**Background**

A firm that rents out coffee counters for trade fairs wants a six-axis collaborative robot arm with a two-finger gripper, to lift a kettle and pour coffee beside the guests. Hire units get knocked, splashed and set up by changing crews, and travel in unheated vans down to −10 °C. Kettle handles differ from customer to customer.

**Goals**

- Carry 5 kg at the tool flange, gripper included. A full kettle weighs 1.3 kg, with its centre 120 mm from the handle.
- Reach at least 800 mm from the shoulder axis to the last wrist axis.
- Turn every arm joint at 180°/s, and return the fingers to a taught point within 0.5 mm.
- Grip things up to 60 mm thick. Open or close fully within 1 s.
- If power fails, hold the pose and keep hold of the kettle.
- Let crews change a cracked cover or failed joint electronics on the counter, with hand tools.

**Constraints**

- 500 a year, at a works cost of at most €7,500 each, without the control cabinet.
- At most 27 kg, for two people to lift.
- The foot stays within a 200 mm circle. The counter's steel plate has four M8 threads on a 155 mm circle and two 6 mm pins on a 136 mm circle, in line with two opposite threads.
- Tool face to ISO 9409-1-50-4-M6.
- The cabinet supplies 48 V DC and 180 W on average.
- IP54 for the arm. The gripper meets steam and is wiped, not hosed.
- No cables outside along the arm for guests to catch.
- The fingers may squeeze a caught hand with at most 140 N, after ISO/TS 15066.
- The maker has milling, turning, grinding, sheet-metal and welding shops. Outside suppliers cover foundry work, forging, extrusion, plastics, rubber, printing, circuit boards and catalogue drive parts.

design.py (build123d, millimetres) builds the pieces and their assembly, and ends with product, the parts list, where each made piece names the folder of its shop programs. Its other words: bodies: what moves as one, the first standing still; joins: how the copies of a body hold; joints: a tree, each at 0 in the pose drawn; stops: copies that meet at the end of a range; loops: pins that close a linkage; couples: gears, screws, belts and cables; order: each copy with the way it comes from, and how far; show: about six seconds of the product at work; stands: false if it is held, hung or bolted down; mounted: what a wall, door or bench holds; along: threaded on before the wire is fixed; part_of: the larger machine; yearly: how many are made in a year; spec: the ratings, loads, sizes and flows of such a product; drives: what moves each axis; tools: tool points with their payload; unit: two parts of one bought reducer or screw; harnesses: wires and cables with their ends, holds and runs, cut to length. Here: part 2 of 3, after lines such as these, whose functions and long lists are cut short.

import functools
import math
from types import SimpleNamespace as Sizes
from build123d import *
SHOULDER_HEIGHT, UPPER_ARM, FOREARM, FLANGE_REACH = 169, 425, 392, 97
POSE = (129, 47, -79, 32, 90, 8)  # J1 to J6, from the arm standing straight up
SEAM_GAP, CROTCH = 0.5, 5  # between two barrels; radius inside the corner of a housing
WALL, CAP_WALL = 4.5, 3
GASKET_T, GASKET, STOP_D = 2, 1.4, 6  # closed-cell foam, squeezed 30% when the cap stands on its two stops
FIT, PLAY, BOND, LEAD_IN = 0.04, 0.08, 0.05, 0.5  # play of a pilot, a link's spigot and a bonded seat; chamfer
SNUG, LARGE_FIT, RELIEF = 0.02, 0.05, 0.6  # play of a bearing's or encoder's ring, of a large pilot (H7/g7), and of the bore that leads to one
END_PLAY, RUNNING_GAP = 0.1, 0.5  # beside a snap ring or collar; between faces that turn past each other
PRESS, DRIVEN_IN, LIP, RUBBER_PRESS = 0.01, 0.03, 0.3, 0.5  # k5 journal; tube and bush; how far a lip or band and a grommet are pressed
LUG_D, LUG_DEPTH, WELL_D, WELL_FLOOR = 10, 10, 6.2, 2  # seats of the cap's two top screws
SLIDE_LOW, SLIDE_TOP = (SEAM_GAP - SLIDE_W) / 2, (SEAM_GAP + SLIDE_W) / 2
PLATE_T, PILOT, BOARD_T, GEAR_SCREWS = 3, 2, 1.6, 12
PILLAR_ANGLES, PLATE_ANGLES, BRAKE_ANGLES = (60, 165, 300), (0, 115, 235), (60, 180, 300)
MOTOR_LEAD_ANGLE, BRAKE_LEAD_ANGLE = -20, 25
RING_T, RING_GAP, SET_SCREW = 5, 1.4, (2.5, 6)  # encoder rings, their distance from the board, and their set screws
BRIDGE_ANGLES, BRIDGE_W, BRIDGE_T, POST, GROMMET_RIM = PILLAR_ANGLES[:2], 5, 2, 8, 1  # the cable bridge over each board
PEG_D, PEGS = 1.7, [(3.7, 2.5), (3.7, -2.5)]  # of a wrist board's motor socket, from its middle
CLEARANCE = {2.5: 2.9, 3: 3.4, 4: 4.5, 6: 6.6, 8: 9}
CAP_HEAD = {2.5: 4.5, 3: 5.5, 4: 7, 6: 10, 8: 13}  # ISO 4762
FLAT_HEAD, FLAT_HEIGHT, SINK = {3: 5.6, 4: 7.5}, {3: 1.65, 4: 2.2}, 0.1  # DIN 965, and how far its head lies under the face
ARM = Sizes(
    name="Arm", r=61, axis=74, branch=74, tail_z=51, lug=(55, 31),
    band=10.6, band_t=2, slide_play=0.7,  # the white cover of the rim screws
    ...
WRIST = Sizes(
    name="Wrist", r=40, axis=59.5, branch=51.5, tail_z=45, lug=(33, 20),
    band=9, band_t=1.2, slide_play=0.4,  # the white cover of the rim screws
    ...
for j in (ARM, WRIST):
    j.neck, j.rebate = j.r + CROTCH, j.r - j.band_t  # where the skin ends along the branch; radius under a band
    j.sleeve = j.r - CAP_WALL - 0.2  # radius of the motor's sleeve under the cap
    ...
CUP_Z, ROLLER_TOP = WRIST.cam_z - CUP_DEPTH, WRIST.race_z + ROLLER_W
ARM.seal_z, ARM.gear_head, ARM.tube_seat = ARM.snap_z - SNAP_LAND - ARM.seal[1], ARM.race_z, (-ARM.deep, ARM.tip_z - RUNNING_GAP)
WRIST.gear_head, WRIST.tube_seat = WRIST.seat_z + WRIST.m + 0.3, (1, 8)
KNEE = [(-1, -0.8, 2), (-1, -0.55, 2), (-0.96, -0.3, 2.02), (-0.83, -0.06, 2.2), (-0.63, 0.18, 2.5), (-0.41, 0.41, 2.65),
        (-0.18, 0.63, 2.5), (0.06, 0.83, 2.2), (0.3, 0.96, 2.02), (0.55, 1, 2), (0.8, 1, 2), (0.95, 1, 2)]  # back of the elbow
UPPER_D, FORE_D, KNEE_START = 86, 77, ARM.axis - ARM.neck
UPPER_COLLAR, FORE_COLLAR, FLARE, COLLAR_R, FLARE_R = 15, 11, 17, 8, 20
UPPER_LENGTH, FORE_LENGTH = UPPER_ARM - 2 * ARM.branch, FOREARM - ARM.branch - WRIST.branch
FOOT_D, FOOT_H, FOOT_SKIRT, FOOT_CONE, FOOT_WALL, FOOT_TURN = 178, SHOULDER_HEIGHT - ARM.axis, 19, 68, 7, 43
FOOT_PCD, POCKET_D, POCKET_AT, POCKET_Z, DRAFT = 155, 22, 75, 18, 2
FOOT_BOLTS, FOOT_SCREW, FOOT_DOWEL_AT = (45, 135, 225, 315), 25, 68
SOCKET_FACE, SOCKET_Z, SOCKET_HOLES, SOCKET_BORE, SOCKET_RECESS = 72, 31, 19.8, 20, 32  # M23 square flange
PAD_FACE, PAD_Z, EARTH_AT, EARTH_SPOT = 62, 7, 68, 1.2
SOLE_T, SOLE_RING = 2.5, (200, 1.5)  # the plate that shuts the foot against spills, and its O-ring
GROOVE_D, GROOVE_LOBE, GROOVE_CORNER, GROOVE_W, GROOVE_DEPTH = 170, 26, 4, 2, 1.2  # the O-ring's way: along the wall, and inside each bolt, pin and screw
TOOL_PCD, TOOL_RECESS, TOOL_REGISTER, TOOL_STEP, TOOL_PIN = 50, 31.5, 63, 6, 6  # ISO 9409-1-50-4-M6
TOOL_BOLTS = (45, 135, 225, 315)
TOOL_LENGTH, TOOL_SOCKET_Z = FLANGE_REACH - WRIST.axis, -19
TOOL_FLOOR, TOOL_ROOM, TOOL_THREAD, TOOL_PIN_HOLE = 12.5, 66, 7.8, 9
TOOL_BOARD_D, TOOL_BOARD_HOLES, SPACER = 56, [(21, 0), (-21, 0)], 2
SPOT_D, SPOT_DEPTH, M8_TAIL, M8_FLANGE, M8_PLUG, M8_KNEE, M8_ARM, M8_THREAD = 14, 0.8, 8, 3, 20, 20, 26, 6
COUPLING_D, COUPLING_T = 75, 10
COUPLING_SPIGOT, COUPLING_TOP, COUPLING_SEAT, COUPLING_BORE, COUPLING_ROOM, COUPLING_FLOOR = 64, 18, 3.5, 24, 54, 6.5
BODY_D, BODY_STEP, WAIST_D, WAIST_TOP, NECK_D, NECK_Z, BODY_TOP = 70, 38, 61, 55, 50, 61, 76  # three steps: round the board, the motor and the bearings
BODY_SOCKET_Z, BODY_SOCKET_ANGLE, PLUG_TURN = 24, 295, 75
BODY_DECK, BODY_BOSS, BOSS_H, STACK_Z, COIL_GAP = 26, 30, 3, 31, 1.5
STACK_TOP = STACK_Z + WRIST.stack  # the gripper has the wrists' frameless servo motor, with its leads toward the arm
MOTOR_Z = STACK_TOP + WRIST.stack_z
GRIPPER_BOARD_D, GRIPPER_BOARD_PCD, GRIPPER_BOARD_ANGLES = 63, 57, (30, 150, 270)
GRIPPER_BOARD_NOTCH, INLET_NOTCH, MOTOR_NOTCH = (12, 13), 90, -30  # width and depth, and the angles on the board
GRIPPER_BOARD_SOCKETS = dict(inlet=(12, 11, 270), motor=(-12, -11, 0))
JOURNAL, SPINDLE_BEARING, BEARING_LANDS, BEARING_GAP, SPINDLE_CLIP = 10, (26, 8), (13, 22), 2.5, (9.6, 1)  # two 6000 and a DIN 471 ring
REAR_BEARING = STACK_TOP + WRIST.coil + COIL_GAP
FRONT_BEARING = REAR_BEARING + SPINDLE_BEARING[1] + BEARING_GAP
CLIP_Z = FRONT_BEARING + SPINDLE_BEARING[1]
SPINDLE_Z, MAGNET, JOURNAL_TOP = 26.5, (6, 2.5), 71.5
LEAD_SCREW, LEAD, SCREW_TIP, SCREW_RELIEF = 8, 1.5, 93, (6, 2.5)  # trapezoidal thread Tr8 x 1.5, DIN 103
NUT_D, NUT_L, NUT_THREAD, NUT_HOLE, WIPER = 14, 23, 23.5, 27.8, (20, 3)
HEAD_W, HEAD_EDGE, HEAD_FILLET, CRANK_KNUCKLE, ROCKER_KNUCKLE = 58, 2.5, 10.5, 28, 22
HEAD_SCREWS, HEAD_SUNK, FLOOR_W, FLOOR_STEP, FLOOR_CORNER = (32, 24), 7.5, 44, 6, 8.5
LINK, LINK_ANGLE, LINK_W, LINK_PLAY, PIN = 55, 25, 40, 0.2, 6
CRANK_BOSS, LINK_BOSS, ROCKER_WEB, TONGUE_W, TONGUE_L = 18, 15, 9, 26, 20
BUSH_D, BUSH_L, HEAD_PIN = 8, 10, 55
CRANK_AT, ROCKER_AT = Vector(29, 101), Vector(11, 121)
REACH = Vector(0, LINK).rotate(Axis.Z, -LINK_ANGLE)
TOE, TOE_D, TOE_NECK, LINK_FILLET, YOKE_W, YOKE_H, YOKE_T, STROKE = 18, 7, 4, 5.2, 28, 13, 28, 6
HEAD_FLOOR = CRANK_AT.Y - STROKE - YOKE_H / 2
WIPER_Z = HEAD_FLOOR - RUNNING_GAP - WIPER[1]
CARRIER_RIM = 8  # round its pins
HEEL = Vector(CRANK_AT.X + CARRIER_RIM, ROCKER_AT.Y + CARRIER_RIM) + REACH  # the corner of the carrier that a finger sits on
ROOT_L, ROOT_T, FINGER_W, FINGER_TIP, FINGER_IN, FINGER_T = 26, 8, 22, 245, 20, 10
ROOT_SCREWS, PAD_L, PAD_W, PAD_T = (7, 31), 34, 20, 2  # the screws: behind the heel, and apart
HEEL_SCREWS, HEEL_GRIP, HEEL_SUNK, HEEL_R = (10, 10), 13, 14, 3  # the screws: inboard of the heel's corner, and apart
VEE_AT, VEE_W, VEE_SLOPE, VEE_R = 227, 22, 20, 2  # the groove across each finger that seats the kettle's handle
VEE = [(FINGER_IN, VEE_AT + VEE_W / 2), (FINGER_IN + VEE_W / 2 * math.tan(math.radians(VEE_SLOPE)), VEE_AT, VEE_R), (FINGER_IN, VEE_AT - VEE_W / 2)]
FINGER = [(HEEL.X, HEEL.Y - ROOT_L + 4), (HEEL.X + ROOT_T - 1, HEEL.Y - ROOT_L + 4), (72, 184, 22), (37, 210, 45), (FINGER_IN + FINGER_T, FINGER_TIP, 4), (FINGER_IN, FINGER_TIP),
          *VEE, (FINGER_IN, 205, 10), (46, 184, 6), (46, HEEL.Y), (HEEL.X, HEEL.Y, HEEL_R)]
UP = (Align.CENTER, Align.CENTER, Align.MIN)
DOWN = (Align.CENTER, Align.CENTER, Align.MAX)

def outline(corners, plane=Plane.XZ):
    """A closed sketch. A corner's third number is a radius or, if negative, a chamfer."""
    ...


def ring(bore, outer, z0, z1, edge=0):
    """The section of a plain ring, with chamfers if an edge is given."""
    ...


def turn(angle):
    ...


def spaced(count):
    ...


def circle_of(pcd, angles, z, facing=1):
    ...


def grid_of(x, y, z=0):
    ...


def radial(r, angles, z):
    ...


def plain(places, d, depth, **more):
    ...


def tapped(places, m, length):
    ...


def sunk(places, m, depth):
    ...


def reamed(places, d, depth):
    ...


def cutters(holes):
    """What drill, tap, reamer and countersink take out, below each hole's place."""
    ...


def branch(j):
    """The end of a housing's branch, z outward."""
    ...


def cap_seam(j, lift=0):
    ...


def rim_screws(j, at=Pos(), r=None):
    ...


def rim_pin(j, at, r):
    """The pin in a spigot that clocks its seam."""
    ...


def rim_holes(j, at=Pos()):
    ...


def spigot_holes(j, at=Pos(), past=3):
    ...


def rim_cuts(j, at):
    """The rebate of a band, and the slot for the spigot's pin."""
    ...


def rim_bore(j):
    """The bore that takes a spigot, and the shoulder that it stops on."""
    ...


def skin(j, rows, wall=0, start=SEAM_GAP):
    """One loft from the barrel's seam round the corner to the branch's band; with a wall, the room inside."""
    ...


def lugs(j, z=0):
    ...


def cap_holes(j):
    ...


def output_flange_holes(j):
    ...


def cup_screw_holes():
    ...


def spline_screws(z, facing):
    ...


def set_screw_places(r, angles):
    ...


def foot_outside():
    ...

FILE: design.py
def base_socket_place():
    return Location(Plane((0, SOCKET_FACE, SOCKET_Z), x_dir=(1, 0, 0), z_dir=(0, 1, 0)))


def bolt_pockets(floor=POCKET_Z, wall=0):
    with BuildPart() as pocket:
        with BuildSketch(Plane.XY.offset(floor)):
            with Locations((POCKET_AT + POCKET_D / 2, 0)):
                SlotCenterToCenter(POCKET_D, POCKET_D + 2 * wall)
        extrude(amount=FOOT_CONE - floor, taper=-DRAFT)
    return [turn(a) * pocket.part.solid() for a in FOOT_BOLTS]


def foot_room():
    """Hollow, with a boss behind each bolt pocket and a pad behind the socket."""
    r, throat = FOOT_D / 2 - FOOT_WALL, ARM.spigot / 2 - 3
    with BuildPart() as room:
        revolve(outline([(0, -5), (r, -5), (r, FOOT_SKIRT - 1, 6), (throat, FOOT_CONE + 4, 10), (throat, FOOT_H + 5), (0, FOOT_H + 5)]), Axis.Z)
        add(bolt_pockets(-6, 5), mode=Mode.SUBTRACT)
        with Locations((0, PAD_FACE, PAD_Z)):
            Box(SOCKET_RECESS + 10, FOOT_D / 2, FOOT_H, align=(Align.CENTER, Align.MIN, Align.MIN), mode=Mode.SUBTRACT)
    return room.part


def earth_place():
    return circle_of(2 * EARTH_AT, [90], PAD_Z + EARTH_SPOT, -1)[0]


def sole_screws(z):
    return circle_of(2 * FOOT_DOWEL_AT, FOOT_BOLTS[1::2], z, -1)


def sole_seal(grow=0):
    """What the sole's O-ring closes in."""
    with BuildSketch() as sketch:
        Circle(GROOVE_D / 2 + grow)
        with Locations(*circle_of(2 * POCKET_AT + GROOVE_LOBE, FOOT_BOLTS, 0)):
            SlotCenterToCenter(GROOVE_LOBE, GROOVE_LOBE - 2 * grow, mode=Mode.SUBTRACT)
        fillet(sketch.edges().filter_by(GeomType.LINE).vertices().sort_by_distance((0, 0, 0))[2 * len(FOOT_BOLTS):], GROOVE_CORNER + grow)
    return sketch.sketch


def make_sole_o_ring():  # as it lies in its groove
    way = sole_seal().face().outer_wire()
    with BuildPart() as part:
        with BuildSketch(Plane(way @ 0, x_dir=(0, 0, 1), z_dir=way % 0)):
            Circle(SOLE_RING[1] / 2)
        sweep(path=way)
    return part.part


def make_sole_plate():  # two screws keep it on; the four mounting bolts clamp it
    with BuildPart() as part:
        Cylinder(FOOT_D / 2, SOLE_T, align=UP)
        with Locations(*circle_of(FOOT_PCD, FOOT_BOLTS, 0)):
            Hole(CLEARANCE[8] / 2)
        with Locations(*circle_of(2 * FOOT_DOWEL_AT, FOOT_BOLTS[::2], 0)):
            Hole(CLEARANCE[6] / 2)
        add(cutters(sunk(sole_screws(0), 3, SOLE_T + 2)), mode=Mode.SUBTRACT)
    return part.part


def foot_holes():
    return (plain(circle_of(FOOT_PCD, FOOT_BOLTS, SOLE_T, -1), CLEARANCE[8], POCKET_Z + 2) + reamed(circle_of(2 * FOOT_DOWEL_AT, FOOT_BOLTS[::2], SOLE_T, -1), 6, 12)
            + tapped(sole_screws(SOLE_T), 3, 7) + tapped([earth_place()], 4, 8.5) + tapped([base_socket_place() * p for p in grid_of(SOCKET_HOLES, SOCKET_HOLES)], 3, 6.5))


def make_foot():
    groove = Pos(0, 0, SOLE_T) * (sole_seal(GROOVE_W / 2) - sole_seal(-GROOVE_W / 2))
    with BuildPart() as part:
        revolve(outline([(0, SOLE_T), *foot_outside(), (ARM.rebate, FOOT_H - ARM.band), (ARM.rebate, FOOT_H), (0, FOOT_H)]), Axis.Z)
        add(bolt_pockets(), mode=Mode.SUBTRACT)
        add(foot_room(), mode=Mode.SUBTRACT)
        revolve(Pos(0, 0, FOOT_H) * outline(rim_bore(ARM)), Axis.Z, mode=Mode.SUBTRACT)
        with Locations(*circle_of(FOOT_PCD, FOOT_BOLTS, POCKET_Z)):  # spot faces
            Cylinder(8, 2 * SPOT_DEPTH, mode=Mode.SUBTRACT)
        add(rim_cuts(ARM, Pos(0, 0, FOOT_H)), mode=Mode.SUBTRACT)
        extrude(groove, GROOVE_DEPTH, dir=(0, 0, 1), mode=Mode.SUBTRACT)
        with Locations(earth_place()):  # bare metal under the earth lug
            Cylinder(SPOT_D / 2, 2, align=UP, mode=Mode.SUBTRACT)
        with BuildSketch(Plane(base_socket_place())):
            with Locations((0, -SOCKET_RECESS / 4)):
                RectangleRounded(SOCKET_RECESS, 1.5 * SOCKET_RECESS, 6.5)
        extrude(amount=FOOT_D / 2 - SOCKET_FACE, mode=Mode.SUBTRACT)
        with Locations(base_socket_place()):
            Hole(SOCKET_BORE / 2, SOCKET_FACE - PAD_FACE + 1)
        add(cutters(foot_holes() + rim_holes(ARM, Pos(0, 0, FOOT_H))), mode=Mode.SUBTRACT)
    return part.part


def slide_seat(j):
    return [(j.rebate, SEAM_GAP), (j.rebate, SLIDE_TOP), (j.r, SLIDE_TOP)]


def flared_end(d, collar):
    """A tube's large end, from the bore round the spigot to the outside."""
    r, bore = (ARM.spigot - PLAY) / 2, ARM.spigot / 2 - 7
    return [(d / 2 - WALL, collar + FLARE - 3, FLARE_R), (bore, collar + 4, 5), (bore, -ARM.deep), (r, -ARM.deep, -LEAD_IN), (r, SEAM_GAP),
            *slide_seat(ARM), (ARM.r, collar, COLLAR_R), (d / 2, collar + FLARE, FLARE_R)]


def far_end(length):
    return Pos(0, 0, length) * Rot(180, 0, 0)


def upper_arm_outline():
    end = flared_end(UPPER_D, UPPER_COLLAR)
    return end + [(r, UPPER_LENGTH - z, *size) for r, z, *size in end[::-1]]


def upper_arm_holes():
    return spigot_holes(ARM) + spigot_holes(ARM, far_end(UPPER_LENGTH))


def make_upper_arm():
    with BuildPart() as part:
        revolve(outline(upper_arm_outline()), Axis.Z)
        add(cutters(upper_arm_holes()), mode=Mode.SUBTRACT)
    return part.part


def forearm_outline():
    r, bore = (WRIST.spigot - PLAY) / 2, WRIST.spigot / 2 - 5
    small_end = [(FORE_D / 2, 30, 100), (WRIST.r, 8, 60), *slide_seat(WRIST)[::-1], (r, SEAM_GAP), (r, -WRIST.deep, -LEAD_IN), (bore, -WRIST.deep), (bore, 4, 5), (FORE_D / 2 - WALL, 16, 10)]
    return flared_end(FORE_D, FORE_COLLAR) + [(r, FORE_LENGTH - z, *size) for r, z, *size in small_end]


def forearm_holes():
    return spigot_holes(ARM) + spigot_holes(WRIST, far_end(FORE_LENGTH))


def make_forearm():
    with BuildPart() as part:
        revolve(outline(forearm_outline()), Axis.Z)
        add(cutters(forearm_holes()), mode=Mode.SUBTRACT)
    return part.part


def elbow_ends():
    return [far_end(0), branch(ARM)]


def elbow_room():
    with BuildPart() as room:
        add(skin(ARM, KNEE, WALL + 0.5, KNEE_START))
        for end in elbow_ends():
            split(bisect_by=Plane(end).offset(-ARM.deep - 3), keep=Keep.BOTTOM)
        with Locations(*elbow_ends()):
            Cylinder(ARM.spigot / 2 - 3, ARM.deep + 5, align=DOWN)
    return room.part


def elbow_holes():
    return [hole for end in elbow_ends() for hole in rim_holes(ARM, end)]


def make_elbow():
    with BuildPart() as part:
        add(skin(ARM, KNEE, 0, KNEE_START))
        with Locations(*elbow_ends()):
            Cylinder(ARM.rebate, KNEE_START, align=DOWN)
        add(elbow_room(), mode=Mode.SUBTRACT)
        for end in elbow_ends():
            revolve(end * outline(rim_bore(ARM)), Axis(end), mode=Mode.SUBTRACT)
            add(rim_cuts(ARM, end), mode=Mode.SUBTRACT)
        add(cutters(elbow_holes()), mode=Mode.SUBTRACT)
    return part.part


# ---------------------------------------------------------------- tool flange and gripper
TOOL_RIM = far_end(-TOOL_LENGTH)
TOOL_SOCKET = radial(WRIST.r - SPOT_DEPTH, [90], TOOL_SOCKET_Z)[0]
BODY_SOCKET = radial(BODY_D / 2 - SPOT_DEPTH, [BODY_SOCKET_ANGLE], BODY_SOCKET_Z)[0]
GRIPPER_DECK = turn(BODY_SOCKET_ANGLE + INLET_NOTCH) * far_end(BODY_DECK)
GRIPPER_MOTOR = GRIPPER_DECK * Pos(0, 0, BODY_DECK - MOTOR_Z) * turn(MOTOR_NOTCH - MOTOR_LEAD_ANGLE)
GRIPPER_BOARD_HOLES = [tuple(p.position)[:2] for p in circle_of(GRIPPER_BOARD_PCD, GRIPPER_BOARD_ANGLES, 0)]


def tool_flange_outline():
    rebate, bore, end = WRIST.rebate, WRIST.spigot / 2, -TOOL_LENGTH
    return [(0, -TOOL_FLOOR), (TOOL_ROOM / 2, -TOOL_FLOOR), (TOOL_ROOM / 2, end + WRIST.deep), (bore, end + WRIST.deep), (bore, end, -LEAD_IN), (rebate, end), (rebate, end + WRIST.band),
            (WRIST.r, end + WRIST.band), (WRIST.r, -TOOL_STEP, 2), (TOOL_REGISTER / 2, -TOOL_STEP), (TOOL_REGISTER / 2, 0, -LEAD_IN), (TOOL_RECESS / 2, 0, -LEAD_IN),
            (TOOL_RECESS / 2, -TOOL_STEP), (0, -TOOL_STEP)]


def tool_face_holes():
    return tapped(circle_of(TOOL_PCD, TOOL_BOLTS, 0), 6, TOOL_THREAD) + reamed(circle_of(TOOL_PCD, [90], 0), TOOL_PIN, TOOL_PIN_HOLE)  # all blind


def tool_flange_holes():
    return rim_holes(WRIST, TOOL_RIM) + tapped([far_end(-TOOL_FLOOR) * Pos(at) for at in TOOL_BOARD_HOLES], 3, 5.5) + tapped([TOOL_SOCKET], 10, M8_TAIL + 0.5)


def make_tool_flange():
    with BuildPart() as part:
        revolve(outline(tool_flange_outline()), Axis.Z)
        with Locations(TOOL_SOCKET):
            Cylinder(SPOT_D / 2, 2, align=UP, mode=Mode.SUBTRACT)
        add(rim_cuts(WRIST, TOOL_RIM), mode=Mode.SUBTRACT)
        add(cutters(tool_face_holes() + tool_flange_holes()), mode=Mode.SUBTRACT)
    return part.part


def make_tool_board():
    with BuildPart() as part:
        Cylinder(TOOL_BOARD_D / 2, BOARD_T, align=UP)
        with Locations(*TOOL_BOARD_HOLES):
            Hole(1.6)
    return part.part


def make_gripper_board():  # behind the motor, with a notch for each set of leads
    wide, deep = GRIPPER_BOARD_NOTCH
    with BuildPart() as part:
        with BuildSketch():
            Circle(GRIPPER_BOARD_D / 2)
            with Locations(*circle_of(GRIPPER_BOARD_D, (INLET_NOTCH, MOTOR_NOTCH), 0)):
                RectangleRounded(2 * deep, wide, 2, mode=Mode.SUBTRACT)
            with Locations(*GRIPPER_BOARD_HOLES):
                Circle(1.6, mode=Mode.SUBTRACT)
            with Locations(GRIPPER_BOARD_SOCKETS["motor"][:2]), Locations(*PEGS):
                Circle(PEG_D / 2, mode=Mode.SUBTRACT)
        extrude(amount=BOARD_T)
    return part.part


def body_screws(d):
    return radial(d / 2, (0, 90, 180, 270), (COUPLING_T + COUPLING_TOP) / 2)


def coupling_outline():
    pilot, spigot, bore = (TOOL_RECESS - FIT) / 2, (COUPLING_SPIGOT - FIT) / 2, COUPLING_BORE / 2
    return [(bore, -4), (pilot, -4, -LEAD_IN), (pilot, 0), (COUPLING_D / 2, 0, -1), (COUPLING_D / 2, COUPLING_T, -1), (spigot, COUPLING_T), (spigot, COUPLING_TOP, -LEAD_IN),
            (COUPLING_ROOM / 2, COUPLING_TOP, -LEAD_IN), (COUPLING_ROOM / 2, COUPLING_FLOOR), (bore, COUPLING_FLOOR)]


def coupling_face_holes():
    return plain(circle_of(TOOL_PCD, TOOL_BOLTS, COUPLING_TOP), CLEARANCE[6], COUPLING_TOP + 2.5, counterbore=(11, COUPLING_TOP - COUPLING_SEAT))


def coupling_holes():
    return tapped(body_screws(COUPLING_SPIGOT), 3, 6)


def coupling_pin_hole():
    return reamed(circle_of(TOOL_PCD, [90], 0, -1), TOOL_PIN - 0.02, COUPLING_FLOOR + 3)


def make_gripper_coupling():
    with BuildPart() as part:
        revolve(outline(coupling_outline()), Axis.Z)
        add(cutters(coupling_face_holes() + coupling_holes() + coupling_pin_hole()), mode=Mode.SUBTRACT)
    return part.part


def gripper_body_outline():
    """Its boss centres the head. Inside are the seats of both bearings with a land between them, the stator's seat, and the deck of the board."""
    bore, boss, bearing, land = COUPLING_SPIGOT / 2, (BODY_BOSS - PLAY) / 2, (SPINDLE_BEARING[0] + SNUG) / 2, BEARING_LANDS[1] / 2
    seat, room, top, roof, floor = (WRIST.motor_d + BOND) / 2, WRIST.deck_bore / 2, BODY_TOP + BOSS_H, FRONT_BEARING - BEARING_GAP, FRONT_BEARING - END_PLAY
    return [(bore, COUPLING_T, -LEAD_IN), (BODY_D / 2, COUPLING_T, -0.3), (BODY_D / 2, BODY_STEP, 2.5), (WAIST_D / 2, BODY_STEP, 1), (WAIST_D / 2, WAIST_TOP, 3),
            (NECK_D / 2, NECK_Z, 3), (NECK_D / 2, BODY_TOP, -0.3), (boss, BODY_TOP), (boss, top, -LEAD_IN), (bearing, top, -LEAD_IN), (bearing, floor), (land, floor),
            (land, roof), (bearing, roof), (bearing, REAR_BEARING, -LEAD_IN), (room, REAR_BEARING), (room, STACK_TOP), (seat, STACK_TOP), (seat, BODY_DECK, -LEAD_IN), (bore, BODY_DECK)]


def gripper_body_face_holes():
    return tapped(grid_of(*HEAD_SCREWS, BODY_TOP), 4, 8.5)


def gripper_deck_holes():
    return tapped([GRIPPER_DECK * Pos(at) for at in GRIPPER_BOARD_HOLES], 3, 5.5)


def gripper_body_holes():
    return sunk(body_screws(BODY_D), 3, 5) + tapped([BODY_SOCKET], 10, M8_TAIL + 1.5)


def make_gripper_body():
    with BuildPart() as part:
        revolve(outline(gripper_body_outline()), Axis.Z)
        with Locations(BODY_SOCKET):
            Cylinder(SPOT_D / 2, 2, align=UP, mode=Mode.SUBTRACT)
        add(cutters(gripper_body_face_holes() + gripper_deck_holes() + gripper_body_holes()), mode=Mode.SUBTRACT)
    return part.part


def lead_screw_outline(grinding_stock=0):
    hub, journal, shoulder, r = (WRIST.rotor_bore - BOND) / 2, (JOURNAL + PRESS) / 2 + grinding_stock, BEARING_LANDS[0] / 2, LEAD_SCREW / 2
    low, high = MOTOR_Z - WRIST.rotor_top, MOTOR_Z - WRIST.rotor_z
    return [(0, SPINDLE_Z), (shoulder, SPINDLE_Z, -0.3), (shoulder, low), (hub, low, -LEAD_IN), (hub, high), (hub + 1.5, high), (hub + 1.5, high + 1.5), (shoulder, high + 1.5),
            (shoulder, REAR_BEARING), (journal, REAR_BEARING), (journal, JOURNAL_TOP, -0.4), (r, JOURNAL_TOP), (r, SCREW_TIP, -1), (0, SCREW_TIP)]


def lead_screw_grooves():
    """Diameter and ends of the circlip's groove and of the thread's relief."""
    return (SPINDLE_CLIP[0], CLIP_Z, CLIP_Z + SPINDLE_CLIP[1] + END_PLAY), (SCREW_RELIEF[0], JOURNAL_TOP, JOURNAL_TOP + SCREW_RELIEF[1])


def make_lead_screw():
    """Motor shaft and power screw in one, with the encoder's magnet in its back. Its shoulder puts the grip's pull on the rear bearing."""
    with BuildPart() as part:
        revolve(outline(lead_screw_outline()), Axis.Z)
        for d, low, high in lead_screw_grooves():
            revolve(ring(d, 2 * JOURNAL, low, high), Axis.Z, mode=Mode.SUBTRACT)
        revolve(ring(0, MAGNET[0] + BOND, SPINDLE_Z, SPINDLE_Z + MAGNET[1]), Axis.Z, mode=Mode.SUBTRACT)
    return part.part


def make_encoder_magnet():
    with BuildPart() as part:
        revolve(ring(0, MAGNET[0], 0, MAGNET[1], 0.2), Axis.Z)
    return part.part


def make_screw_circlip():
    with BuildPart() as part:
        with BuildSketch():
            Circle(SPINDLE_CLIP[0] / 2 + 1.8)
            with Locations((SPINDLE_CLIP[0] / 2 + 1.3, 0)):
                RectangleRounded(4, 7, 1.2)
                Rectangle(6, 1, mode=Mode.SUBTRACT)
                with Locations((0.3, 2), (0.3, -2)):
                    Circle(0.75, mode=Mode.SUBTRACT)
            Circle(SPINDLE_CLIP[0] / 2, mode=Mode.SUBTRACT)
        extrude(amount=SPINDLE_CLIP[1])
    return part.part


# The linkage lies flat in its own coordinates: y runs along the tool, z along the pins.
ALONG_TOOL = Rot(-90, 0, 0)
CARRIER = Location(Plane(ROCKER_AT + REACH, x_dir=CRANK_AT - ROCKER_AT))  # x runs from pin to pin


def head_outline():
    """A round knuckle at each pin, on a foot as wide as the body's neck."""
    half = [(NECK_D / 2, BODY_TOP), (CRANK_AT.X + CRANK_KNUCKLE / 4, CRANK_AT.Y), (ROCKER_AT.X, ROCKER_AT.Y + ROCKER_KNUCKLE / 4)]
    with BuildSketch() as sketch:
        Polygon(*half, *[(-x, y) for x, y in half[::-1]], align=None)
        for at, d in ((CRANK_AT, CRANK_KNUCKLE), (ROCKER_AT, ROCKER_KNUCKLE)):
            with Locations((at.X, at.Y), (-at.X, at.Y)):
                Circle(d / 2)
        offset(amount=HEAD_FILLET)  # out and back: rounds the inside corners
        offset(amount=-HEAD_FILLET, mode=Mode.REPLACE)
    return sketch.sketch


def head_pin_holes():
    return reamed([Pos(side * at.X, at.Y, HEAD_W / 2) for side in (1, -1) for at in (CRANK_AT, ROCKER_AT)], PIN - 0.02, HEAD_W + 3)


def head_floor_holes():
    return plain([ALONG_TOOL * p for p in grid_of(*HEAD_SCREWS, HEAD_FLOOR)], CLEARANCE[4], HEAD_FLOOR - BODY_TOP + 2, counterbore=(CAP_HEAD[4] + 0.5, HEAD_SUNK))


def head_bore():
    """Recess for the body's boss, guide of the yoke's nut, and seat of its wiper."""
    boss, guide, wiper, roof = BODY_BOSS / 2, NUT_D / 2, WIPER[0] / 2, BODY_TOP + BOSS_H + RUNNING_GAP
    return [(0, BODY_TOP), (boss + LEAD_IN, BODY_TOP), (boss, BODY_TOP + LEAD_IN), (boss, roof), (guide, roof), (guide, WIPER_Z), (wiper, WIPER_Z), (wiper, HEAD_FLOOR), (0, HEAD_FLOOR)]


def make_gripper_head():
    with BuildPart() as part:
        extrude(head_outline(), HEAD_W / 2, both=True)
        chamfer(part.edges().filter_by(Plane.XY), HEAD_EDGE)
        with Locations((0, HEAD_FLOOR)):
            Box(2 * BODY_D, BODY_D, LINK_W + LINK_PLAY, align=(Align.CENTER, Align.MIN, Align.CENTER), mode=Mode.SUBTRACT)
        with BuildSketch(Plane.XZ.offset(-HEAD_FLOOR)), GridLocations(FLOOR_W + BODY_D, 0, 2, 1):  # the floor steps down at both ends, where it would run out to a sharp edge
            RectangleRounded(BODY_D, LINK_W + LINK_PLAY, FLOOR_CORNER)
        extrude(amount=FLOOR_STEP, mode=Mode.SUBTRACT)
        revolve(outline(head_bore(), Plane.XY), Axis.Y, mode=Mode.SUBTRACT)
        add(cutters(head_pin_holes() + head_floor_holes()), mode=Mode.SUBTRACT)
    return part.part


def yoke_outline():
    with BuildSketch() as sketch:
        RectangleRounded(YOKE_W, YOKE_H, 0.5)
        with Locations(((YOKE_W + NUT_D) / 2, 0), (-(YOKE_W + NUT_D) / 2, 0)):
            SlotOverall(YOKE_W, TOE_D + 0.1, mode=Mode.SUBTRACT)
    return sketch.sketch


def yoke_holes():
    return plain([ALONG_TOOL * far_end(-NUT_L)], LEAD_SCREW - LEAD, NUT_HOLE, tap=LEAD_SCREW, tap_depth=NUT_THREAD, pitch=LEAD)


def make_yoke():
    """A fork for each crank, on a blind nut that slides through the wiper and so shuts the screw in with its grease."""
    nut = (NUT_D - PLAY) / 2
    with BuildPart() as part:
        extrude(yoke_outline(), YOKE_T / 2, both=True)
        revolve(outline([(0, -NUT_L), (nut, -NUT_L, -LEAD_IN), (nut, -YOKE_H / 2), (0, -YOKE_H / 2)], Plane.XY), Axis.Y)
        add(cutters(yoke_holes()), mode=Mode.SUBTRACT)
    return part.part


def crank_outline():
    """Along x from its pivot, with a toe that the yoke pushes."""
    with BuildSketch() as sketch:
        slope = (CRANK_BOSS - LINK_BOSS) / 2 / LINK
        flank = [(x + slope * d / 2, math.sqrt(1 - slope ** 2) * d / 2) for x, d in ((LINK, LINK_BOSS), (0, CRANK_BOSS))]
        Polygon(*flank, *[(x, -y) for x, y in flank[::-1]], align=None)
        Circle(CRANK_BOSS / 2)
        with Locations((LINK, 0)):
            Circle(LINK_BOSS / 2)
        with Locations(turn(90 + LINK_ANGLE)):
            Rectangle(TOE, TOE_NECK, align=(Align.MIN, Align.CENTER))
            with Locations((TOE, 0)):
                Circle(TOE_D / 2)
        offset(amount=LINK_FILLET)
        offset(amount=-LINK_FILLET, mode=Mode.REPLACE)
    return sketch.sketch


def rocker_outline():
    with BuildSketch() as sketch:
        Rectangle(LINK, ROCKER_WEB, align=(Align.MIN, Align.CENTER))
        with Locations((0, 0), (LINK, 0)):
            Circle(LINK_BOSS / 2)
        fillet(sketch.edges().filter_by(GeomType.LINE).vertices(), 2 * LINK_FILLET)
    return sketch.sketch


def link_holes():
    return reamed([Pos(x, 0, LINK_W / 2) for x in (0, LINK)], BUSH_D, LINK_W + 3.5)


def link(profile):
    """Its far end is a tongue that goes into the finger carrier."""
    with BuildPart() as part:
        extrude(profile, LINK_W / 2, both=True)
        with Locations((LINK, 0)), Locations(Pos(0, 0, TONGUE_W / 2), far_end(-TONGUE_W / 2)):
            Box(2 * TONGUE_L, 2 * CRANK_BOSS, LINK_W, align=UP, mode=Mode.SUBTRACT)
        add(cutters(link_holes()), mode=Mode.SUBTRACT)
    return part.part


def make_crank():
    return link(crank_outline())


def make_rocker():
    return link(rocker_outline())


def make_pivot_bush():
    with BuildPart() as part:
        revolve(ring(PIN + FIT, BUSH_D + DRIVEN_IN, -BUSH_L / 2, BUSH_L / 2, 0.2), Axis.Z)
    return part.part


def carrier_outline():
    with BuildSketch() as sketch:
        Polygon(ROCKER_AT + REACH, CRANK_AT + REACH, HEEL - (CARRIER_RIM, CARRIER_RIM), align=None)
        offset(amount=CARRIER_RIM)
        with Locations(HEEL):
            RectangleRounded(2 * CARRIER_RIM, 2 * CARRIER_RIM, HEEL_R + LEAD_IN, align=Align.MAX)
    return CARRIER.inverse() * sketch.sketch


def carrier_pin_holes():
    return reamed([Pos(x, 0, LINK_W / 2) for x in (0, (CRANK_AT - ROCKER_AT).length)], PIN - 0.02, LINK_W + 3)


def root_screws(x):
    return [Pos(x, HEEL.Y - ROOT_SCREWS[0], side * ROOT_SCREWS[1] / 2) * Rot(0, 90, 0) for side in (1, -1)]


def heel_screws(y):
    return [Pos(HEEL.X - HEEL_SCREWS[0], y, side * HEEL_SCREWS[1] / 2) * ALONG_TOOL for side in (1, -1)]


def carrier_holes():
    return tapped([CARRIER.inverse() * p for p in root_screws(HEEL.X)], 3, 8.5) + tapped([CARRIER.inverse() * p for p in heel_screws(HEEL.Y)], 4, 8)


def make_finger_carrier():
    """A fork round the tongues of crank and rocker, which keep it parallel to the tool's axis."""
    with BuildPart() as part:
        extrude(carrier_outline(), LINK_W / 2, both=True)
        with Locations((0, CARRIER_RIM + RUNNING_GAP)):
            Box(2 * LINK, LINK, TONGUE_W + LINK_PLAY, align=(Align.CENTER, Align.MAX, Align.CENTER), mode=Mode.SUBTRACT)
        add(cutters(carrier_pin_holes() + carrier_holes()), mode=Mode.SUBTRACT)
    return part.part


def finger_holes():
    return plain(root_screws(HEEL.X + ROOT_T), CLEARANCE[3], ROOT_T + 2, counterbore=(CAP_HEAD[3] + 0.5, 3))


def heel_holes():
    return plain(heel_screws(HEEL.Y + HEEL_GRIP + HEEL_SUNK), CLEARANCE[4], HEEL_GRIP + HEEL_SUNK + 2, counterbore=(CAP_HEAD[4] + 0.5, HEEL_SUNK))

def make_finger():
    """A bowed blade on a taller root block. Its heel is screwed down on the carrier's end, where the grip would lift it."""
    with BuildPart() as part:
        extrude(outline(FINGER, Plane.XY), FINGER_W / 2, both=True)
        fillet(part.edges().filter_by(Plane.XY), 1)
        with BuildSketch(Plane.YZ.offset(HEEL.X)), Locations((HEEL.Y - ROOT_L / 2, 0)):
            RectangleRounded(ROOT_L, LINK_W, 2)
        extrude(amount=ROOT_T)
        add(cutters(finger_holes() + heel_holes()), mode=Mode.SUBTRACT)
    return part.part


def make_finger_pad():
    """Lines the finger's groove. Its two flat ends grip flat things."""
    back = [(FINGER_IN, VEE_AT + PAD_L / 2), *VEE, (FINGER_IN, VEE_AT - PAD_L / 2)]
    with BuildPart() as part:
        extrude(outline([*back, *((x - PAD_T, *rest) for x, *rest in back[::-1])], Plane.XY), PAD_W / 2, both=True)
    return part.part


# ---------------------------------------------------------------- sockets, plugs and fasteners
def make_base_socket():  # M23
    with BuildPart() as part:
        with BuildSketch():
            RectangleRounded(26, 26, 3)
            with Locations(*grid_of(SOCKET_HOLES, SOCKET_HOLES)):
                Circle(1.6, mode=Mode.SUBTRACT)
        extrude(amount=2.5)
        revolve(outline([(0, -10), (9.9, -10, -0.5), (9.9, 7), (11, 7), (11, 18, -0.5), (9, 18), (9, 8), (0, 8)]), Axis.Z)
        with Locations(Pos(0, 0, 8), *circle_of(11, (200, 270, 340), 8)):  # 1, PE, 3 and 4
            Cylinder(1, 8, align=UP)
        with Locations(*circle_of(12, (30, 70, 110, 150), 8)):  # A to D
            Cylinder(0.5, 8, align=UP)
    return part.part


def make_m8_socket():
    with BuildPart() as part:
        with BuildSketch():
            RegularPolygon(6.7, 6)
        extrude(amount=M8_FLANGE)
        Cylinder(5, M8_TAIL, align=DOWN)
        Hole(4, 4)
    return part.part


def make_m8_inlet():
    """The gripper has the pins, so that no live contact is bare when it is unplugged."""
    with BuildPart() as part:
        with BuildSketch():
            RegularPolygon(6.7, 6)
        extrude(amount=M8_FLANGE)
        Cylinder(5, M8_TAIL, align=DOWN)
        revolve(ring(6, 8, M8_FLANGE, M8_FLANGE + M8_THREAD), Axis.Z)
        with Locations(*circle_of(3.6, (15, 165, 235, 305), M8_FLANGE)):
            Cylinder(0.5, M8_THREAD - 1, align=UP)
    return part.part


def make_straight_plug():
    with BuildPart() as part:
        revolve(outline([(0, -M8_THREAD), (4, -M8_THREAD), (4, 0), (5, 0), (5, 7, -0.5), (4.4, 7), (4.4, 14), (3, M8_PLUG), (0, M8_PLUG)]), Axis.Z)
    return part.part


def make_angled_plug():
    with BuildPart() as part:
        revolve(outline([(0, M8_THREAD + 1), (4, M8_THREAD + 1), (4, 0), (5, 0), (5, 7), (6, 7), (6, M8_KNEE + 7, 1.5), (0, M8_KNEE + 7)]), Axis.Z)
        with Locations(Pos(0, 0, M8_KNEE) * Rot(-90, 0, 0)):
            Cone(5.2, 3.6, M8_ARM, align=UP)
    return part.part


def screw(head, m, length, key, top):
    """A head's section on a plain shank, with a hexagon socket."""
    with BuildPart() as part:
        revolve(outline([(0, top), *head, (m / 2, -length, -0.1 * m), (0, -length)]), Axis.Z)
        with BuildSketch(Plane.XY.offset(top)):
            RegularPolygon(key / 2, 6, major_radius=False)
        extrude(amount=-0.4 * m, mode=Mode.SUBTRACT)
    return part.part


def cap_screw(m, length):
    return screw([(CAP_HEAD[m] / 2, m, -0.1 * m), (CAP_HEAD[m] / 2, 0), (m / 2, 0)], m, length, {2.5: 2, 3: 2.5, 4: 3, 6: 5, 8: 6}[m], m)


def button_screw(m, length):
    return screw([(0.5 * m, 0.55 * m), (0.95 * m, 0.15 * m), (0.95 * m, 0), (m / 2, 0)], m, length, {3: 2, 4: 2.5}[m], 0.55 * m)


def flat_screw(m, length):  # its Torx socket is drawn as a hexagon
    return screw([(FLAT_HEAD[m] / 2, 0), (FLAT_HEAD[m] / 2, (FLAT_HEAD[m] - m) / 2 - FLAT_HEIGHT[m]), (m / 2, -FLAT_HEIGHT[m])], m, length, {3: 2, 4: 2.5}[m], 0)


def set_screw(m, length):
    return screw([(m / 2, 0)], m, length, 1.3, 0)


def dowel(d, length):
    with BuildPart() as part:
        revolve(ring(0, d, 0, length, 0.1 * d), Axis.Z)
    return part.part


def make_spacer():
    with BuildPart() as part:
        revolve(ring(3.2, 6, 0, SPACER), Axis.Z)
    return part.part


# ---------------------------------------------------------------- where the joints stand
COUNTER = Pos(0, 0, FOOT_SCREW - POCKET_Z + SPOT_DEPTH)  # the top of its steel plate, which the foot's screws go into
J1 = COUNTER * Pos(0, 0, FOOT_H) * turn(POSE[0])
J2 = J1 * branch(ARM) * turn(POSE[1])
J3 = J2 * Pos(UPPER_ARM, 0, 0) * turn(180)
ELBOW = J3 * turn(180 + POSE[2]) * far_end(0)
J4 = ELBOW * Pos(FOREARM, 0, ARM.axis - WRIST.axis) * turn(180)
J5 = J4 * turn(180 - POSE[3]) * branch(WRIST).inverse()
J6 = J5 * turn(POSE[4]) * branch(WRIST).inverse()
TOOL = J6 * turn(POSE[5] + 90) * TOOL_RIM.inverse()
FOOT, LINKAGE = COUNTER * turn(FOOT_TURN), TOOL * Rot(90, 0, 0)
# at, case: the housing's place and body; out, output: those of the output flange; way: the axis along the housing's z
AXES = [Sizes(name="J1", j=ARM, at=J1, out=FOOT * Pos(0, 0, FOOT_H), case="shoulder", output="base", way=1),
        Sizes(name="J2", j=ARM, at=J2, out=J1 * branch(ARM), case="upper arm", output="shoulder", way=1),
        Sizes(name="J3", j=ARM, at=J3, out=ELBOW * far_end(0), case="upper arm", output="forearm", way=1),
        Sizes(name="J4", j=WRIST, at=J4, out=J5 * branch(WRIST), case="forearm", output="wrist 1", way=-1),
        Sizes(name="J5", j=WRIST, at=J5, out=J6 * branch(WRIST), case="wrist 1", output="wrist 2", way=1),
        Sizes(name="J6", j=WRIST, at=J6, out=TOOL * TOOL_RIM, case="wrist 2", output="tool", way=1)]
LINKS = ["base", "shoulder", "upper arm", "forearm", "wrist 1", "wrist 2", "tool"]
SIDES = {"near": LINKAGE, "far": TOOL * turn(180) * Rot(90, 0, 0)}

# ---------------------------------------------------------------- copies, joins and order of assembly
PLACES, BODIES, JOINS = {}, {name: [] for name in LINKS}, []


def point(place, x=0, y=0, z=0):
    return [round(v, 3) for v in (place * Pos(x, y, z)).position]


def direction(place, x=0, y=0, z=1):
    return [round(v, 6) for v in (place * Pos(x, y, z)).position - place.position]


def copy(piece, body, place):
    PLACES.setdefault(piece, []).append(place)
    BODIES.setdefault(body, []).append(f"{piece}-{len(PLACES[piece])}")
    return BODIES[body][-1]


def put(names, place=None, way=1, travel=40):
    step = {"put": [names] if isinstance(names, str) else names}
    return step if place is None else {**step, "from": direction(place, z=way), "travel": travel}


def fasten(piece, body, places, travel=15):
    """Screws, pins or pillars: one step for those that go in the same way."""
    steps, seat = {}, Pos(0, 0, -SINK * piece.startswith("Flat screw"))
    for place in places:
        steps.setdefault(tuple(direction(place)), put([], place, 1, travel))["put"].append(copy(piece, body, place * seat))
    return list(steps.values())


def counterbored(at, holes):
    return [at * p * Pos(0, 0, -h["counterbore"][1]) for p, h in holes]


def group(name, steps, place, way=1, travel=40):
    return [{"group": name, "steps": steps}, put("@" + name, place, way, travel)]


def rim(j, body, place):
    return fasten(f"Flat screw M{j.m}x{j.rim_screw}", body, rim_screws(j, place), j.rim_screw + 1)


def slide_step(j, body, place):
    return put(copy(f"{j.name} slide ring", body, place), place, 1, 10)


def pin_step(j, spigot, body, place):
    at = rim_pin(j, place, j.rebate - 0.5 - j.rim_pin)
    pin = copy(f"Dowel {j.m}x{j.rim_pin}", body, at)
    JOINS.append([pin, spigot, "press"])
    return put(pin, at, 1, 15)


def link_steps(piece, body, place, far, length):
    link = copy(piece, body, place)
    return group(body, [put(link), pin_step(ARM, link, body, place), pin_step(far, link, body, place * far_end(length))], place)


def placers(a):
    """Each makes a copy of a joint's piece: on the housing, on the motor shaft, on the output."""
    return [lambda piece, z=0, over=Pos(), body=body, at=at: copy(f"{a.j.name} {piece}", body, at * Pos(0, 0, z) * over)
            for body, at in ((a.case, a.at), (a.name + " rotor", a.at), (a.output, a.out))]


def gear_screw_steps(a):
    return fasten(f"Cap screw M{a.j.m}x{a.j.gear_screw}", a.case, [a.at * p for p in circle_of(a.j.gear_pcd, spaced(GEAR_SCREWS), a.j.gear_head, -1)], 50)


def hat_gear_steps(a, bearing_steps, flange_steps):
    """The motor turns slowly while the gear's screws are tightened, so that the wave generator finds its middle."""
    j, at, (fixed, _, slow) = a.j, a.at, placers(a)
    seal, a.geared = fixed("shaft seal", j.seal_z, far_end(j.seal[1])), slow("circular spline")
    JOINS.extend([[seal, a.seat, "press"], [a.tube, a.flange, "press"]])
    return [*bearing_steps, put(seal, at, -1), put(fixed("seat O-ring", j.seat_z - 0.4 * j.hat_ring[1]), at, -1),
            put([fixed("gear outer race"), fixed("flexspline"), a.geared, a.cam], at, -1, 45), *gear_screw_steps(a), put(a.clip, at, -1, 15),
            put(a.o_ring, at, -1, 15), *group(a.name + " flange", [*flange_steps, put(a.tube, at, 1, 20)], at, -1, 120)]


def cup_gear_steps(a, bearing_steps, flange_steps):
    """The cup goes over the wave generator, the circular spline over the cup, and the output bearing round it. Both ring nuts take threadlocker."""
    j, at, (fixed, _, slow) = a.j, a.at, placers(a)
    clamp, a.geared = slow("cup clamp"), slow("flexspline")
    JOINS.append([a.tube, clamp, "press"])
    output = [put(slow("output hub")), put([fixed("gear outer race"), slow("gear inner race")], at, 1, 15), put(slow("inner ring nut", ROLLER_TOP), at, 1, 10)]
    return [*gear_screw_steps(a), *bearing_steps, put(a.cam, at, -1), put(a.clip, at, -1),
            *group(a.name + " cup", [put(clamp), put(a.tube, at, 1, 15), put(a.geared, at, -1)], at, -1, 90),
            put(fixed("circular spline"), at, -1), *fasten("Cap screw M3x12", a.case, [at * p for p in spline_screws(j.cam_z, -1)], 40),
            *group(a.name + " output bearing", output, at, -1, 25), put(fixed("outer ring nut", over=far_end(j.race_z)), at, -1, 15),
            put([a.o_ring, slow("friction shim")], at, -1, 15), *group(a.name + " flange", flange_steps, at, -1, 15),
            *fasten("Cap screw M3x12", a.output, counterbored(a.out, cup_screw_holes()), 20)]


def joint_steps(a):
    """One joint, built on the bench over a post that stands under the motor shaft. Only stator and rotor are bonded, so that it comes apart again."""
    j, at, spins, (fixed, fast, slow) = a.j, a.at, a.name + " rotor", placers(a)
    on_pillars = lambda angles, z: [at * p for p in circle_of(j.plate_pcd, angles, z)]
    set_screw_steps = lambda body, z, flat, angles: fasten("Set screw M{}x{}".format(*SET_SCREW), body, [at * Pos(0, 0, z) * p for p in set_screw_places(flat + SET_SCREW[1], angles)], j.r)
    a.housing, a.stator, a.windings, a.brake, a.board = fixed("housing"), fixed("stator"), fixed("windings"), fixed("brake"), fixed("drive board", j.board_z)
    a.rotor, a.cam, a.clip, a.grommet, a.clamp = fast("rotor"), fast("wave generator"), fast("circlip"), slow("grommet", j.hub_z), fixed("grommet", j.bridge_z)
    shaft, motor_ring, nose_seal = fast("motor shaft"), fast("motor encoder ring", j.ring_z), fast("nose seal", j.tip_z, far_end(j.nose_seal[1]))
    a.seat, plate, bridge, shaft_ring, bore_ring = fixed("bearing seat"), fixed("brake plate"), fixed("cable bridge", j.bridge_z), fast("shaft snap ring"), fixed("bore snap ring")
    a.flange, a.o_ring = slow("output flange"), slow("flange O-ring", j.spline_z + 0.4 * j.o_ring[1])
    a.tube, output_ring = copy(f"{j.name} cable tube", a.output, at), copy(f"{j.name} output encoder ring", a.output, at * Pos(0, 0, j.output_ring_z))
    front, rear = ([fast("bearing inner ring", z), fixed("bearing outer ring", z)] for z in (j.front_bearing, j.rear_bearing))
    far = [fast("tube bearing outer ring", j.tube_bearing_z), slow("tube bearing inner ring", j.tube_bearing_z)]
    JOINS.extend([[a.stator, a.housing, "glue"], [a.rotor, shaft, "glue"], [a.clip, shaft, "snap"], [shaft_ring, shaft, "snap"], [bore_ring, a.seat, "snap"],
                  *([p, shaft, "press"] for p in (front[0], rear[0], far[0], nose_seal, a.cam)), [a.grommet, a.flange, "press"], [a.clamp, bridge, "press"]])
    by_cap_opening = lambda name, lift: {"put": [name], "path": [direction(at, z=lift), direction(at * cap_seam(j), z=2 * j.r)]}
    bearing_steps = [put(front, at, -1), put([shaft_ring, bore_ring], at, -1)]
    flange_steps = [put(a.flange), pin_step(j, a.flange, a.output, a.out), put(a.grommet, at, -1, 10)]
    return [put(a.housing), by_cap_opening(plate, 15), *fasten("Flat screw M3x8", a.case, on_pillars(PLATE_ANGLES, j.deck + PLATE_T)), put([a.stator, a.windings], at, -1, 80),
            *group(spins, [put(shaft), put(a.rotor, at, -1, 70), put(rear, at, 1, 40), put(far, at, 1, 15), put(nose_seal, at, -1, 10)], at, -1, 105),
            put(a.seat, at, -1, 50), *(hat_gear_steps if j is ARM else cup_gear_steps)(a, bearing_steps, flange_steps),
            *fasten(f"Cap screw M{j.m}x{j.out_screw}", a.output, counterbored(a.out, output_flange_holes(j)), 20),
            put(fixed("wave washer", j.rear_bearing + j.bearing[1]), at, 1, 70), put([a.brake, fast("brake disc")], at, 1, 70),
            *fasten(f"Cap screw M{j.brake_m}x{j.brake_screw}", a.case, [at * p for p in circle_of(j.brake_pcd, BRAKE_ANGLES, j.brake_head)], 30),
            put(motor_ring, at), *set_screw_steps(spins, j.ring_z, j.flats / 2, [90]), *fasten(f"{j.name} pillar", a.case, on_pillars(PILLAR_ANGLES, j.deck + PLATE_T), 9),
            by_cap_opening(a.board, 9.5), *fasten("Button screw M3x6", a.case, on_pillars(PILLAR_ANGLES[2:], j.board_z + BOARD_T), 7),
            put(output_ring, at), *set_screw_steps(a.output, j.output_ring_z, j.tube_flat, j.set_angles), *fasten("Post", a.case, on_pillars(BRIDGE_ANGLES, j.board_z + BOARD_T), 7),
            put(bridge, at), *fasten("Button screw M3x6", a.case, on_pillars(BRIDGE_ANGLES, j.bridge_z + BRIDGE_T), 7), put(a.clamp, at), slide_step(j, a.case, at * branch(j))]


def cap_steps(a):
    j, seam = a.j, a.at * cap_seam(a.j, GASKET)
    return [put(copy(f"{j.name} gasket", a.case, a.at * cap_seam(j, GASKET - GASKET_T)), seam, 1, 60), put(copy(f"{j.name} cap", a.case, seam), seam, 1, 60),
            *fasten("Button screw M3x8", a.case, [seam * p for p in lugs(j, WELL_FLOOR)], 25), *fasten("Flat screw M3x8", a.case, [seam * p for p, _ in cap_holes(j)])]


def small_board_steps(piece, floor, screws):
    holes = lambda z: [floor * Pos(*at, z) for at in screws]
    return [*fasten("Spacer", "tool", holes(0), 30), put(copy(piece, "tool", floor * Pos(0, 0, SPACER)), floor), *fasten("Button screw M3x8", "tool", holes(SPACER + BOARD_T), 35)]


def finger_steps(side, at):
    body = side + " finger"
    carrier, finger = copy("Finger carrier", body, at * CARRIER), copy("Finger", body, at)
    pins = [copy(f"Dowel {PIN}x{LINK_W}", body, at * Pos(pivot + REACH) * Pos(0, 0, -LINK_W / 2)) for pivot in (CRANK_AT, ROCKER_AT)]
    pad, steps = copy("Finger pad", body, at), [put(carrier)]
    for piece, pivot in (("Rocker", ROCKER_AT), ("Crank", CRANK_AT)):
        name, place = f"{side} {piece.lower()}", at * Pos(pivot) * turn(90 - LINK_ANGLE)
        link = copy(piece, name, place)
        upper, lower = ([copy("Pivot bush", name, place * Pos(x, 0, way * (wide - BUSH_L) / 2)) for x, wide in ((0, LINK_W), (LINK, TONGUE_W))] for way in (1, -1))
        JOINS.extend([bush, link, "press"] for bush in upper + lower)
        steps += group(name, [put(link), put(upper, at), put(lower, at, -1)], at * ALONG_TOOL, -1)
    JOINS.extend([[pad, finger, "glue"], *([pin, carrier, "press"] for pin in pins)])
    return [*steps, put(pins, at, 1, LINK_W + 5), put(finger, at * Rot(0, 90, 0)), *fasten("Cap screw M3x12", body, counterbored(at, finger_holes())),
            *fasten("Cap screw M4x20", body, counterbored(at, heel_holes()), 35), put(pad, at * Rot(0, -90, 0), 1, 15)]


def gripper_steps():
    """Built and wired on the bench; four screws and one plug part it from the arm."""
    along, spins = lambda z: TOOL * Pos(0, 0, z), "lead screw"
    case, head, wiper = copy("Gripper body", "tool", TOOL), copy("Gripper head", "tool", LINKAGE), copy("Wiper", "tool", along(WIPER_Z))
    stack, coils, magnets = (copy("Wrist " + piece, body, TOOL * GRIPPER_MOTOR) for piece, body in (("stator", "tool"), ("windings", "tool"), ("rotor", spins)))
    shaft, magnet, clip = copy("Lead screw", spins, TOOL), copy("Encoder magnet", spins, along(SPINDLE_Z)), copy("Screw circlip", spins, along(CLIP_Z))
    rear, front = ([copy("Screw bearing inner ring", spins, along(z)), copy("Screw bearing outer ring", "tool", along(z))] for z in (REAR_BEARING, FRONT_BEARING))
    JOINS.extend([[stack, case, "glue"], [magnets, shaft, "glue"], [magnet, shaft, "glue"], [rear[0], shaft, "press"], [front[0], shaft, "press"], [clip, shaft, "snap"], [wiper, head, "press"]])
    steps = [put(case), put([stack, coils], TOOL, -1, 50), *group(spins, [put(shaft), put([magnets, magnet], TOOL, -1), put(rear, TOOL, 1, 50)], TOOL, -1, 90),
             put(front, TOOL), put(clip, TOOL), *fasten("M8 inlet", "tool", [TOOL * BODY_SOCKET]), *small_board_steps("Gripper board", TOOL * GRIPPER_DECK, GRIPPER_BOARD_HOLES),
             *group("head", [put(head), put(wiper, TOOL, 1, 50)], TOOL), *fasten("Cap screw M4x12", "tool", counterbored(LINKAGE, head_floor_holes()), 65),
             put(copy("Yoke", "yoke", LINKAGE * Pos(0, CRANK_AT.Y)), TOOL, 1, 60)]
    for side, at in SIDES.items():
        pins = [copy(f"Dowel {PIN}x{HEAD_PIN}", "tool", at * Pos(pivot) * Pos(0, 0, -HEAD_PIN / 2)) for pivot in (CRANK_AT, ROCKER_AT)]
        JOINS.extend([pin, head, "press"] for pin in pins)
        steps += [*group(side + " finger", finger_steps(side, at), at * Rot(0, 90, 0), 1, 50), put(pins, at, 1, HEAD_W + 5)]
    return steps


A1, A2, A3, A4, A5, A6 = AXES
BASE_SOCKET, EARTH = FOOT * base_socket_place(), FOOT * earth_place()
FLANGE_PLUG, BODY_PLUG = (TOOL * place * Pos(0, 0, M8_FLANGE) for place in (TOOL_SOCKET, BODY_SOCKET * turn(PLUG_TURN)))
SEAMS = [(a.j, a.output, a.out) for a in AXES] + [(ARM, "upper arm", J2 * branch(ARM)), (ARM, "upper arm", J3 * branch(ARM)), (ARM, "forearm", ELBOW * branch(ARM)), (WRIST, "forearm", J4 * branch(WRIST))]
ORDER = [
    {"group": "foot", "steps": [put(copy("Foot", "base", FOOT)), *fasten("Base socket", "base", [BASE_SOCKET], 30),
                                *fasten("Cap screw M3x8", "base", [BASE_SOCKET * p for p in grid_of(SOCKET_HOLES, SOCKET_HOLES, 2.5)], 30),
                                *fasten("Button screw M4x8", "base", [EARTH * Pos(0, 0, 0.8)]), put(copy("Sole O-ring", "base", FOOT * Pos(0, 0, SOLE_T + GROOVE_DEPTH / 2)), FOOT, -1),
                                put(copy("Sole plate", "base", FOOT), FOOT, -1), *fasten("Flat screw M3x8", "base", [FOOT * p for p in sole_screws(0)]), slide_step(*SEAMS[0])]}, put("@foot"),
    *fasten(f"Cap screw M8x{FOOT_SCREW}", "base", [FOOT * p for p in circle_of(FOOT_PCD, FOOT_BOLTS, POCKET_Z - SPOT_DEPTH)], 35),
    *group("J1", joint_steps(A1), J1), *rim(*SEAMS[0]),
    *group("J2", joint_steps(A2), J2), *rim(*SEAMS[1]),
    *link_steps("Upper arm", "upper arm", J2 * branch(ARM), ARM, UPPER_LENGTH), *rim(*SEAMS[6]),
    *group("J3", joint_steps(A3), J2 * branch(ARM)), *rim(*SEAMS[7]),
    *group("elbow", [put(copy("Elbow", "forearm", ELBOW)), slide_step(*SEAMS[2]), slide_step(*SEAMS[8])], ELBOW), *rim(*SEAMS[2]),
    *link_steps("Forearm", "forearm", ELBOW * branch(ARM), WRIST, FORE_LENGTH), *rim(*SEAMS[8]),
    *group("J4", joint_steps(A4), ELBOW * branch(ARM)), *rim(*SEAMS[9]),
    *group("J5", joint_steps(A5), J4, -1), *rim(*SEAMS[3]),
    *group("J6", joint_steps(A6), J5, -1), *rim(*SEAMS[4]),
    *group("tool flange", [put(copy("Tool flange", "tool", TOOL)), *small_board_steps("Tool board", TOOL * far_end(-TOOL_FLOOR), TOOL_BOARD_HOLES),
                           *fasten("M8 socket", "tool", [TOOL * TOOL_SOCKET]), slide_step(*SEAMS[5])], TOOL),
    *rim(*SEAMS[5]), *[step for a in AXES for step in cap_steps(a)],
    {"put": [copy(f"{j.name} band", body, place) for j, body, place in SEAMS], "in_place": "opened"},
    *group("coupling", [put(copy("Gripper coupling", "tool", TOOL)), put(copy("Dowel 6x12", "tool", TOOL * Pos(0, TOOL_PCD / 2, -6)), TOOL, -1)], TOOL),
    *fasten("Cap screw M6x10", "tool", [TOOL * p for p in circle_of(TOOL_PCD, TOOL_BOLTS, COUPLING_SEAT)], 30),
    *group("gripper", gripper_steps(), TOOL), *fasten("Flat screw M3x8", "tool", [TOOL * p for p in body_screws(BODY_D)]),
    *fasten("Straight plug", "tool", [FLANGE_PLUG]), *fasten("Angled plug", "tool", [BODY_PLUG])]
JOINS.append(["Dowel 6x12-1", "Gripper coupling-1", "press"])
JOINS.extend([name, seat, "press"] for name, seat in zip(  # each band is stretched into its rebate
    next(step["put"] for step in ORDER if "in_place" in step),
    ["Foot-1", A1.housing, "Elbow-1", A5.housing, A6.housing, "Tool flange-1", A2.housing, A3.housing, "Elbow-1", A4.housing]))

# Three rails come from the control box through the base socket, and are looped from board to board with the CAN pair:
#   +48V, 5 A (10 A for seconds), for the bridges and the tool. Each wrist board fuses it at its inlet with 3 A, the tool board with 1 A.
#   +48V_GATE, 1 A. From it alone each drive board makes 12 V, 0.25 A (LM5164) for the gates, then 5 V, 0.3 A (AP63205) and 3.3 V for encoders and logic.
#   +48V_BRAKE, 2 A, for the brake coils alone.
#   The control box holds the electronic fuses for these currents, the resistor that takes the braking energy, and one CAN terminator.
#   On the tool board 24 V, 1 A (LM5164, fused) for the gripper, whose own board makes 3.3 V.
#   The drives' CAN bus ends on the tool board. The gripper has an RS-485 line of its own, so that a fault in its cable leaves the arm under control.
# Motors J1 to J6: the bridge of the joint's own board, socket J3, through the motor leads. At 70% efficiency of the gear:
#   J1 to J3, 0.116 N m/A: 15.2 A hold J2's worst 125 N m, and 25 A give the peak; MR60 plug (30 A) and AWG14. The thermistor has socket J5.
#   J4 to J6, 0.095 N m/A: 3 A give the rated torque, and 6 A the peak; Nano-Fit plug (6 A without end) and AWG20, with the thermistor in the same plug.
# Brakes J1 to J6: a fused low-side switch on the same board, socket J4, through the brake leads. Their springs apply them without current.
# Encoders, two a joint: one read head under the board for the motor shaft's ring, one on top for the cable tube's; they need no cable.
# Gripper motor, 0.095 N m/A: the three-phase bridge of the gripper board (8 A), socket J2, with plug and leads as in a wrist. 4 A give the rated torque, and the board's circuit caps the current there.
#   The grip is set by that current. Its encoder is a chip under the same board, which reads the magnet in the lead screw's back.
# Stop button: at the control box, which ramps the drives down; after 0.5 s, whatever they do, its two contactors in series open all three rails.
#   The motors can feed back only +48V, which reaches neither gates nor brakes: all transistors open and the brakes fall in without software.
BUS = ("+48V", "+48V", "GND", "GND", "CANH", "CANL", "+48V_GATE", "+48V_BRAKE")  # two thin wires a pole, which bear more twist than one thick
BUS_COLOURS, TAPE_IN = ("red", "red", "black", "black", "yellow", "green", "violet", "orange"), 40
M23_PINS, M23_EARTH = (1, 1, 3, 3, "A", "B", "C", "D"), 2  # of the insert 3 + PE + 4, whose second contact leads and is bonded to the shell
M8_CORES = (("+24V", 1, "brown", 0.7), ("GND", 3, "blue", 0.7), ("TOOL_A", 2, "white", 0.05), ("TOOL_B", 4, "black", 0.05))  # in the order of the boards' pins


def socket(a, name, **more):
    """The contacts go into their housing after the wires have passed the tube or the brake plate."""
    return {"board": a.board, "ref": "J" + str(list(a.j.sockets).index(name) + 1), "fitted_in_place": name in ("tube", "motor", "thermistor"),
            "keyed": "by pin count; on an arm board the two bus sockets are alike pin for pin, so either will do", **more}


def over_board(a, x, y, up=0):
    return point(a.at, x, y, a.j.board_z + (24 if a.j is ARM else 17) + up)


def grommets(a):
    """One at each end of the cable tube. Between them the wires lie loose, and take a whole turn in 121 mm (arm) or 93 mm (wrist)."""
    return {name: {"by": by, "at": point(a.at, z=z + BRIDGE_T / 2), "along": direction(a.at)} for name, by, z in (("grommet", a.grommet, a.j.hub_z), ("clamp", a.clamp, a.j.bridge_z))}


def through_the_tube(a, up=True):
    """From the output flange along the axis to the cable bridge, and in a bow to the board; or the other way."""
    j, (x, y, _) = a.j, a.j.sockets["tube"]
    slack, bow = j.bridge_z - j.hub_z + 1, [48 if j is ARM else 37, over_board(a, x / 2, y / 2, 5)]
    return ["grommet", slack, "clamp", *bow] if up else [*bow, "clamp", slack, "grommet"]


def out_of_the_branch(a):
    """From the board down past its flat edge."""
    j = a.j
    return [over_board(a, j.board_flat / 2, 0.7 * j.sockets["branch"][1], 2), point(a.at, j.board_flat + 7, 4, j.board_z + 4), point(a.at, j.board_flat + j.r / 4, 0, j.axis + 5)]


def bus_wires(size, amps, fused=False, pins=range(1, len(BUS) + 1)):
    loads = {"+48V": amps / 2, "GND": (amps + 1) / 2, "+48V_GATE": 0.4, "+48V_BRAKE": 1}
    return [[net + ">+48V_IN" * (fused and net == "+48V"), f"from.{pin}", f"to.{k}", f"AWG{size} flex PTFE {colour}", loads.get(net, 0.05)]
            for k, (net, pin, colour) in enumerate(zip(BUS, pins, BUS_COLOURS), 1)]


def harness(name, after, start, end, way, wires, **holds):
    """From end to end: free lengths, points and holds in turn. It is laid up twisted, but for the stretch in a cable tube."""
    via = ["from", *way, "to"]
    stops = [k for k, stop in enumerate(via) if stop in ("from", "grommet", "clamp", "to")]
    runs = [{"via": via[i:k + 1], "cover": "twisted"} if via[i] == "from" or via[k] == "to" else via[i:k + 1] for i, k in zip(stops, stops[1:])]
    return {"name": name, "after": after, "ends": {"from": start, "to": end}, "holds": holds, "runs": runs, "wires": wires}
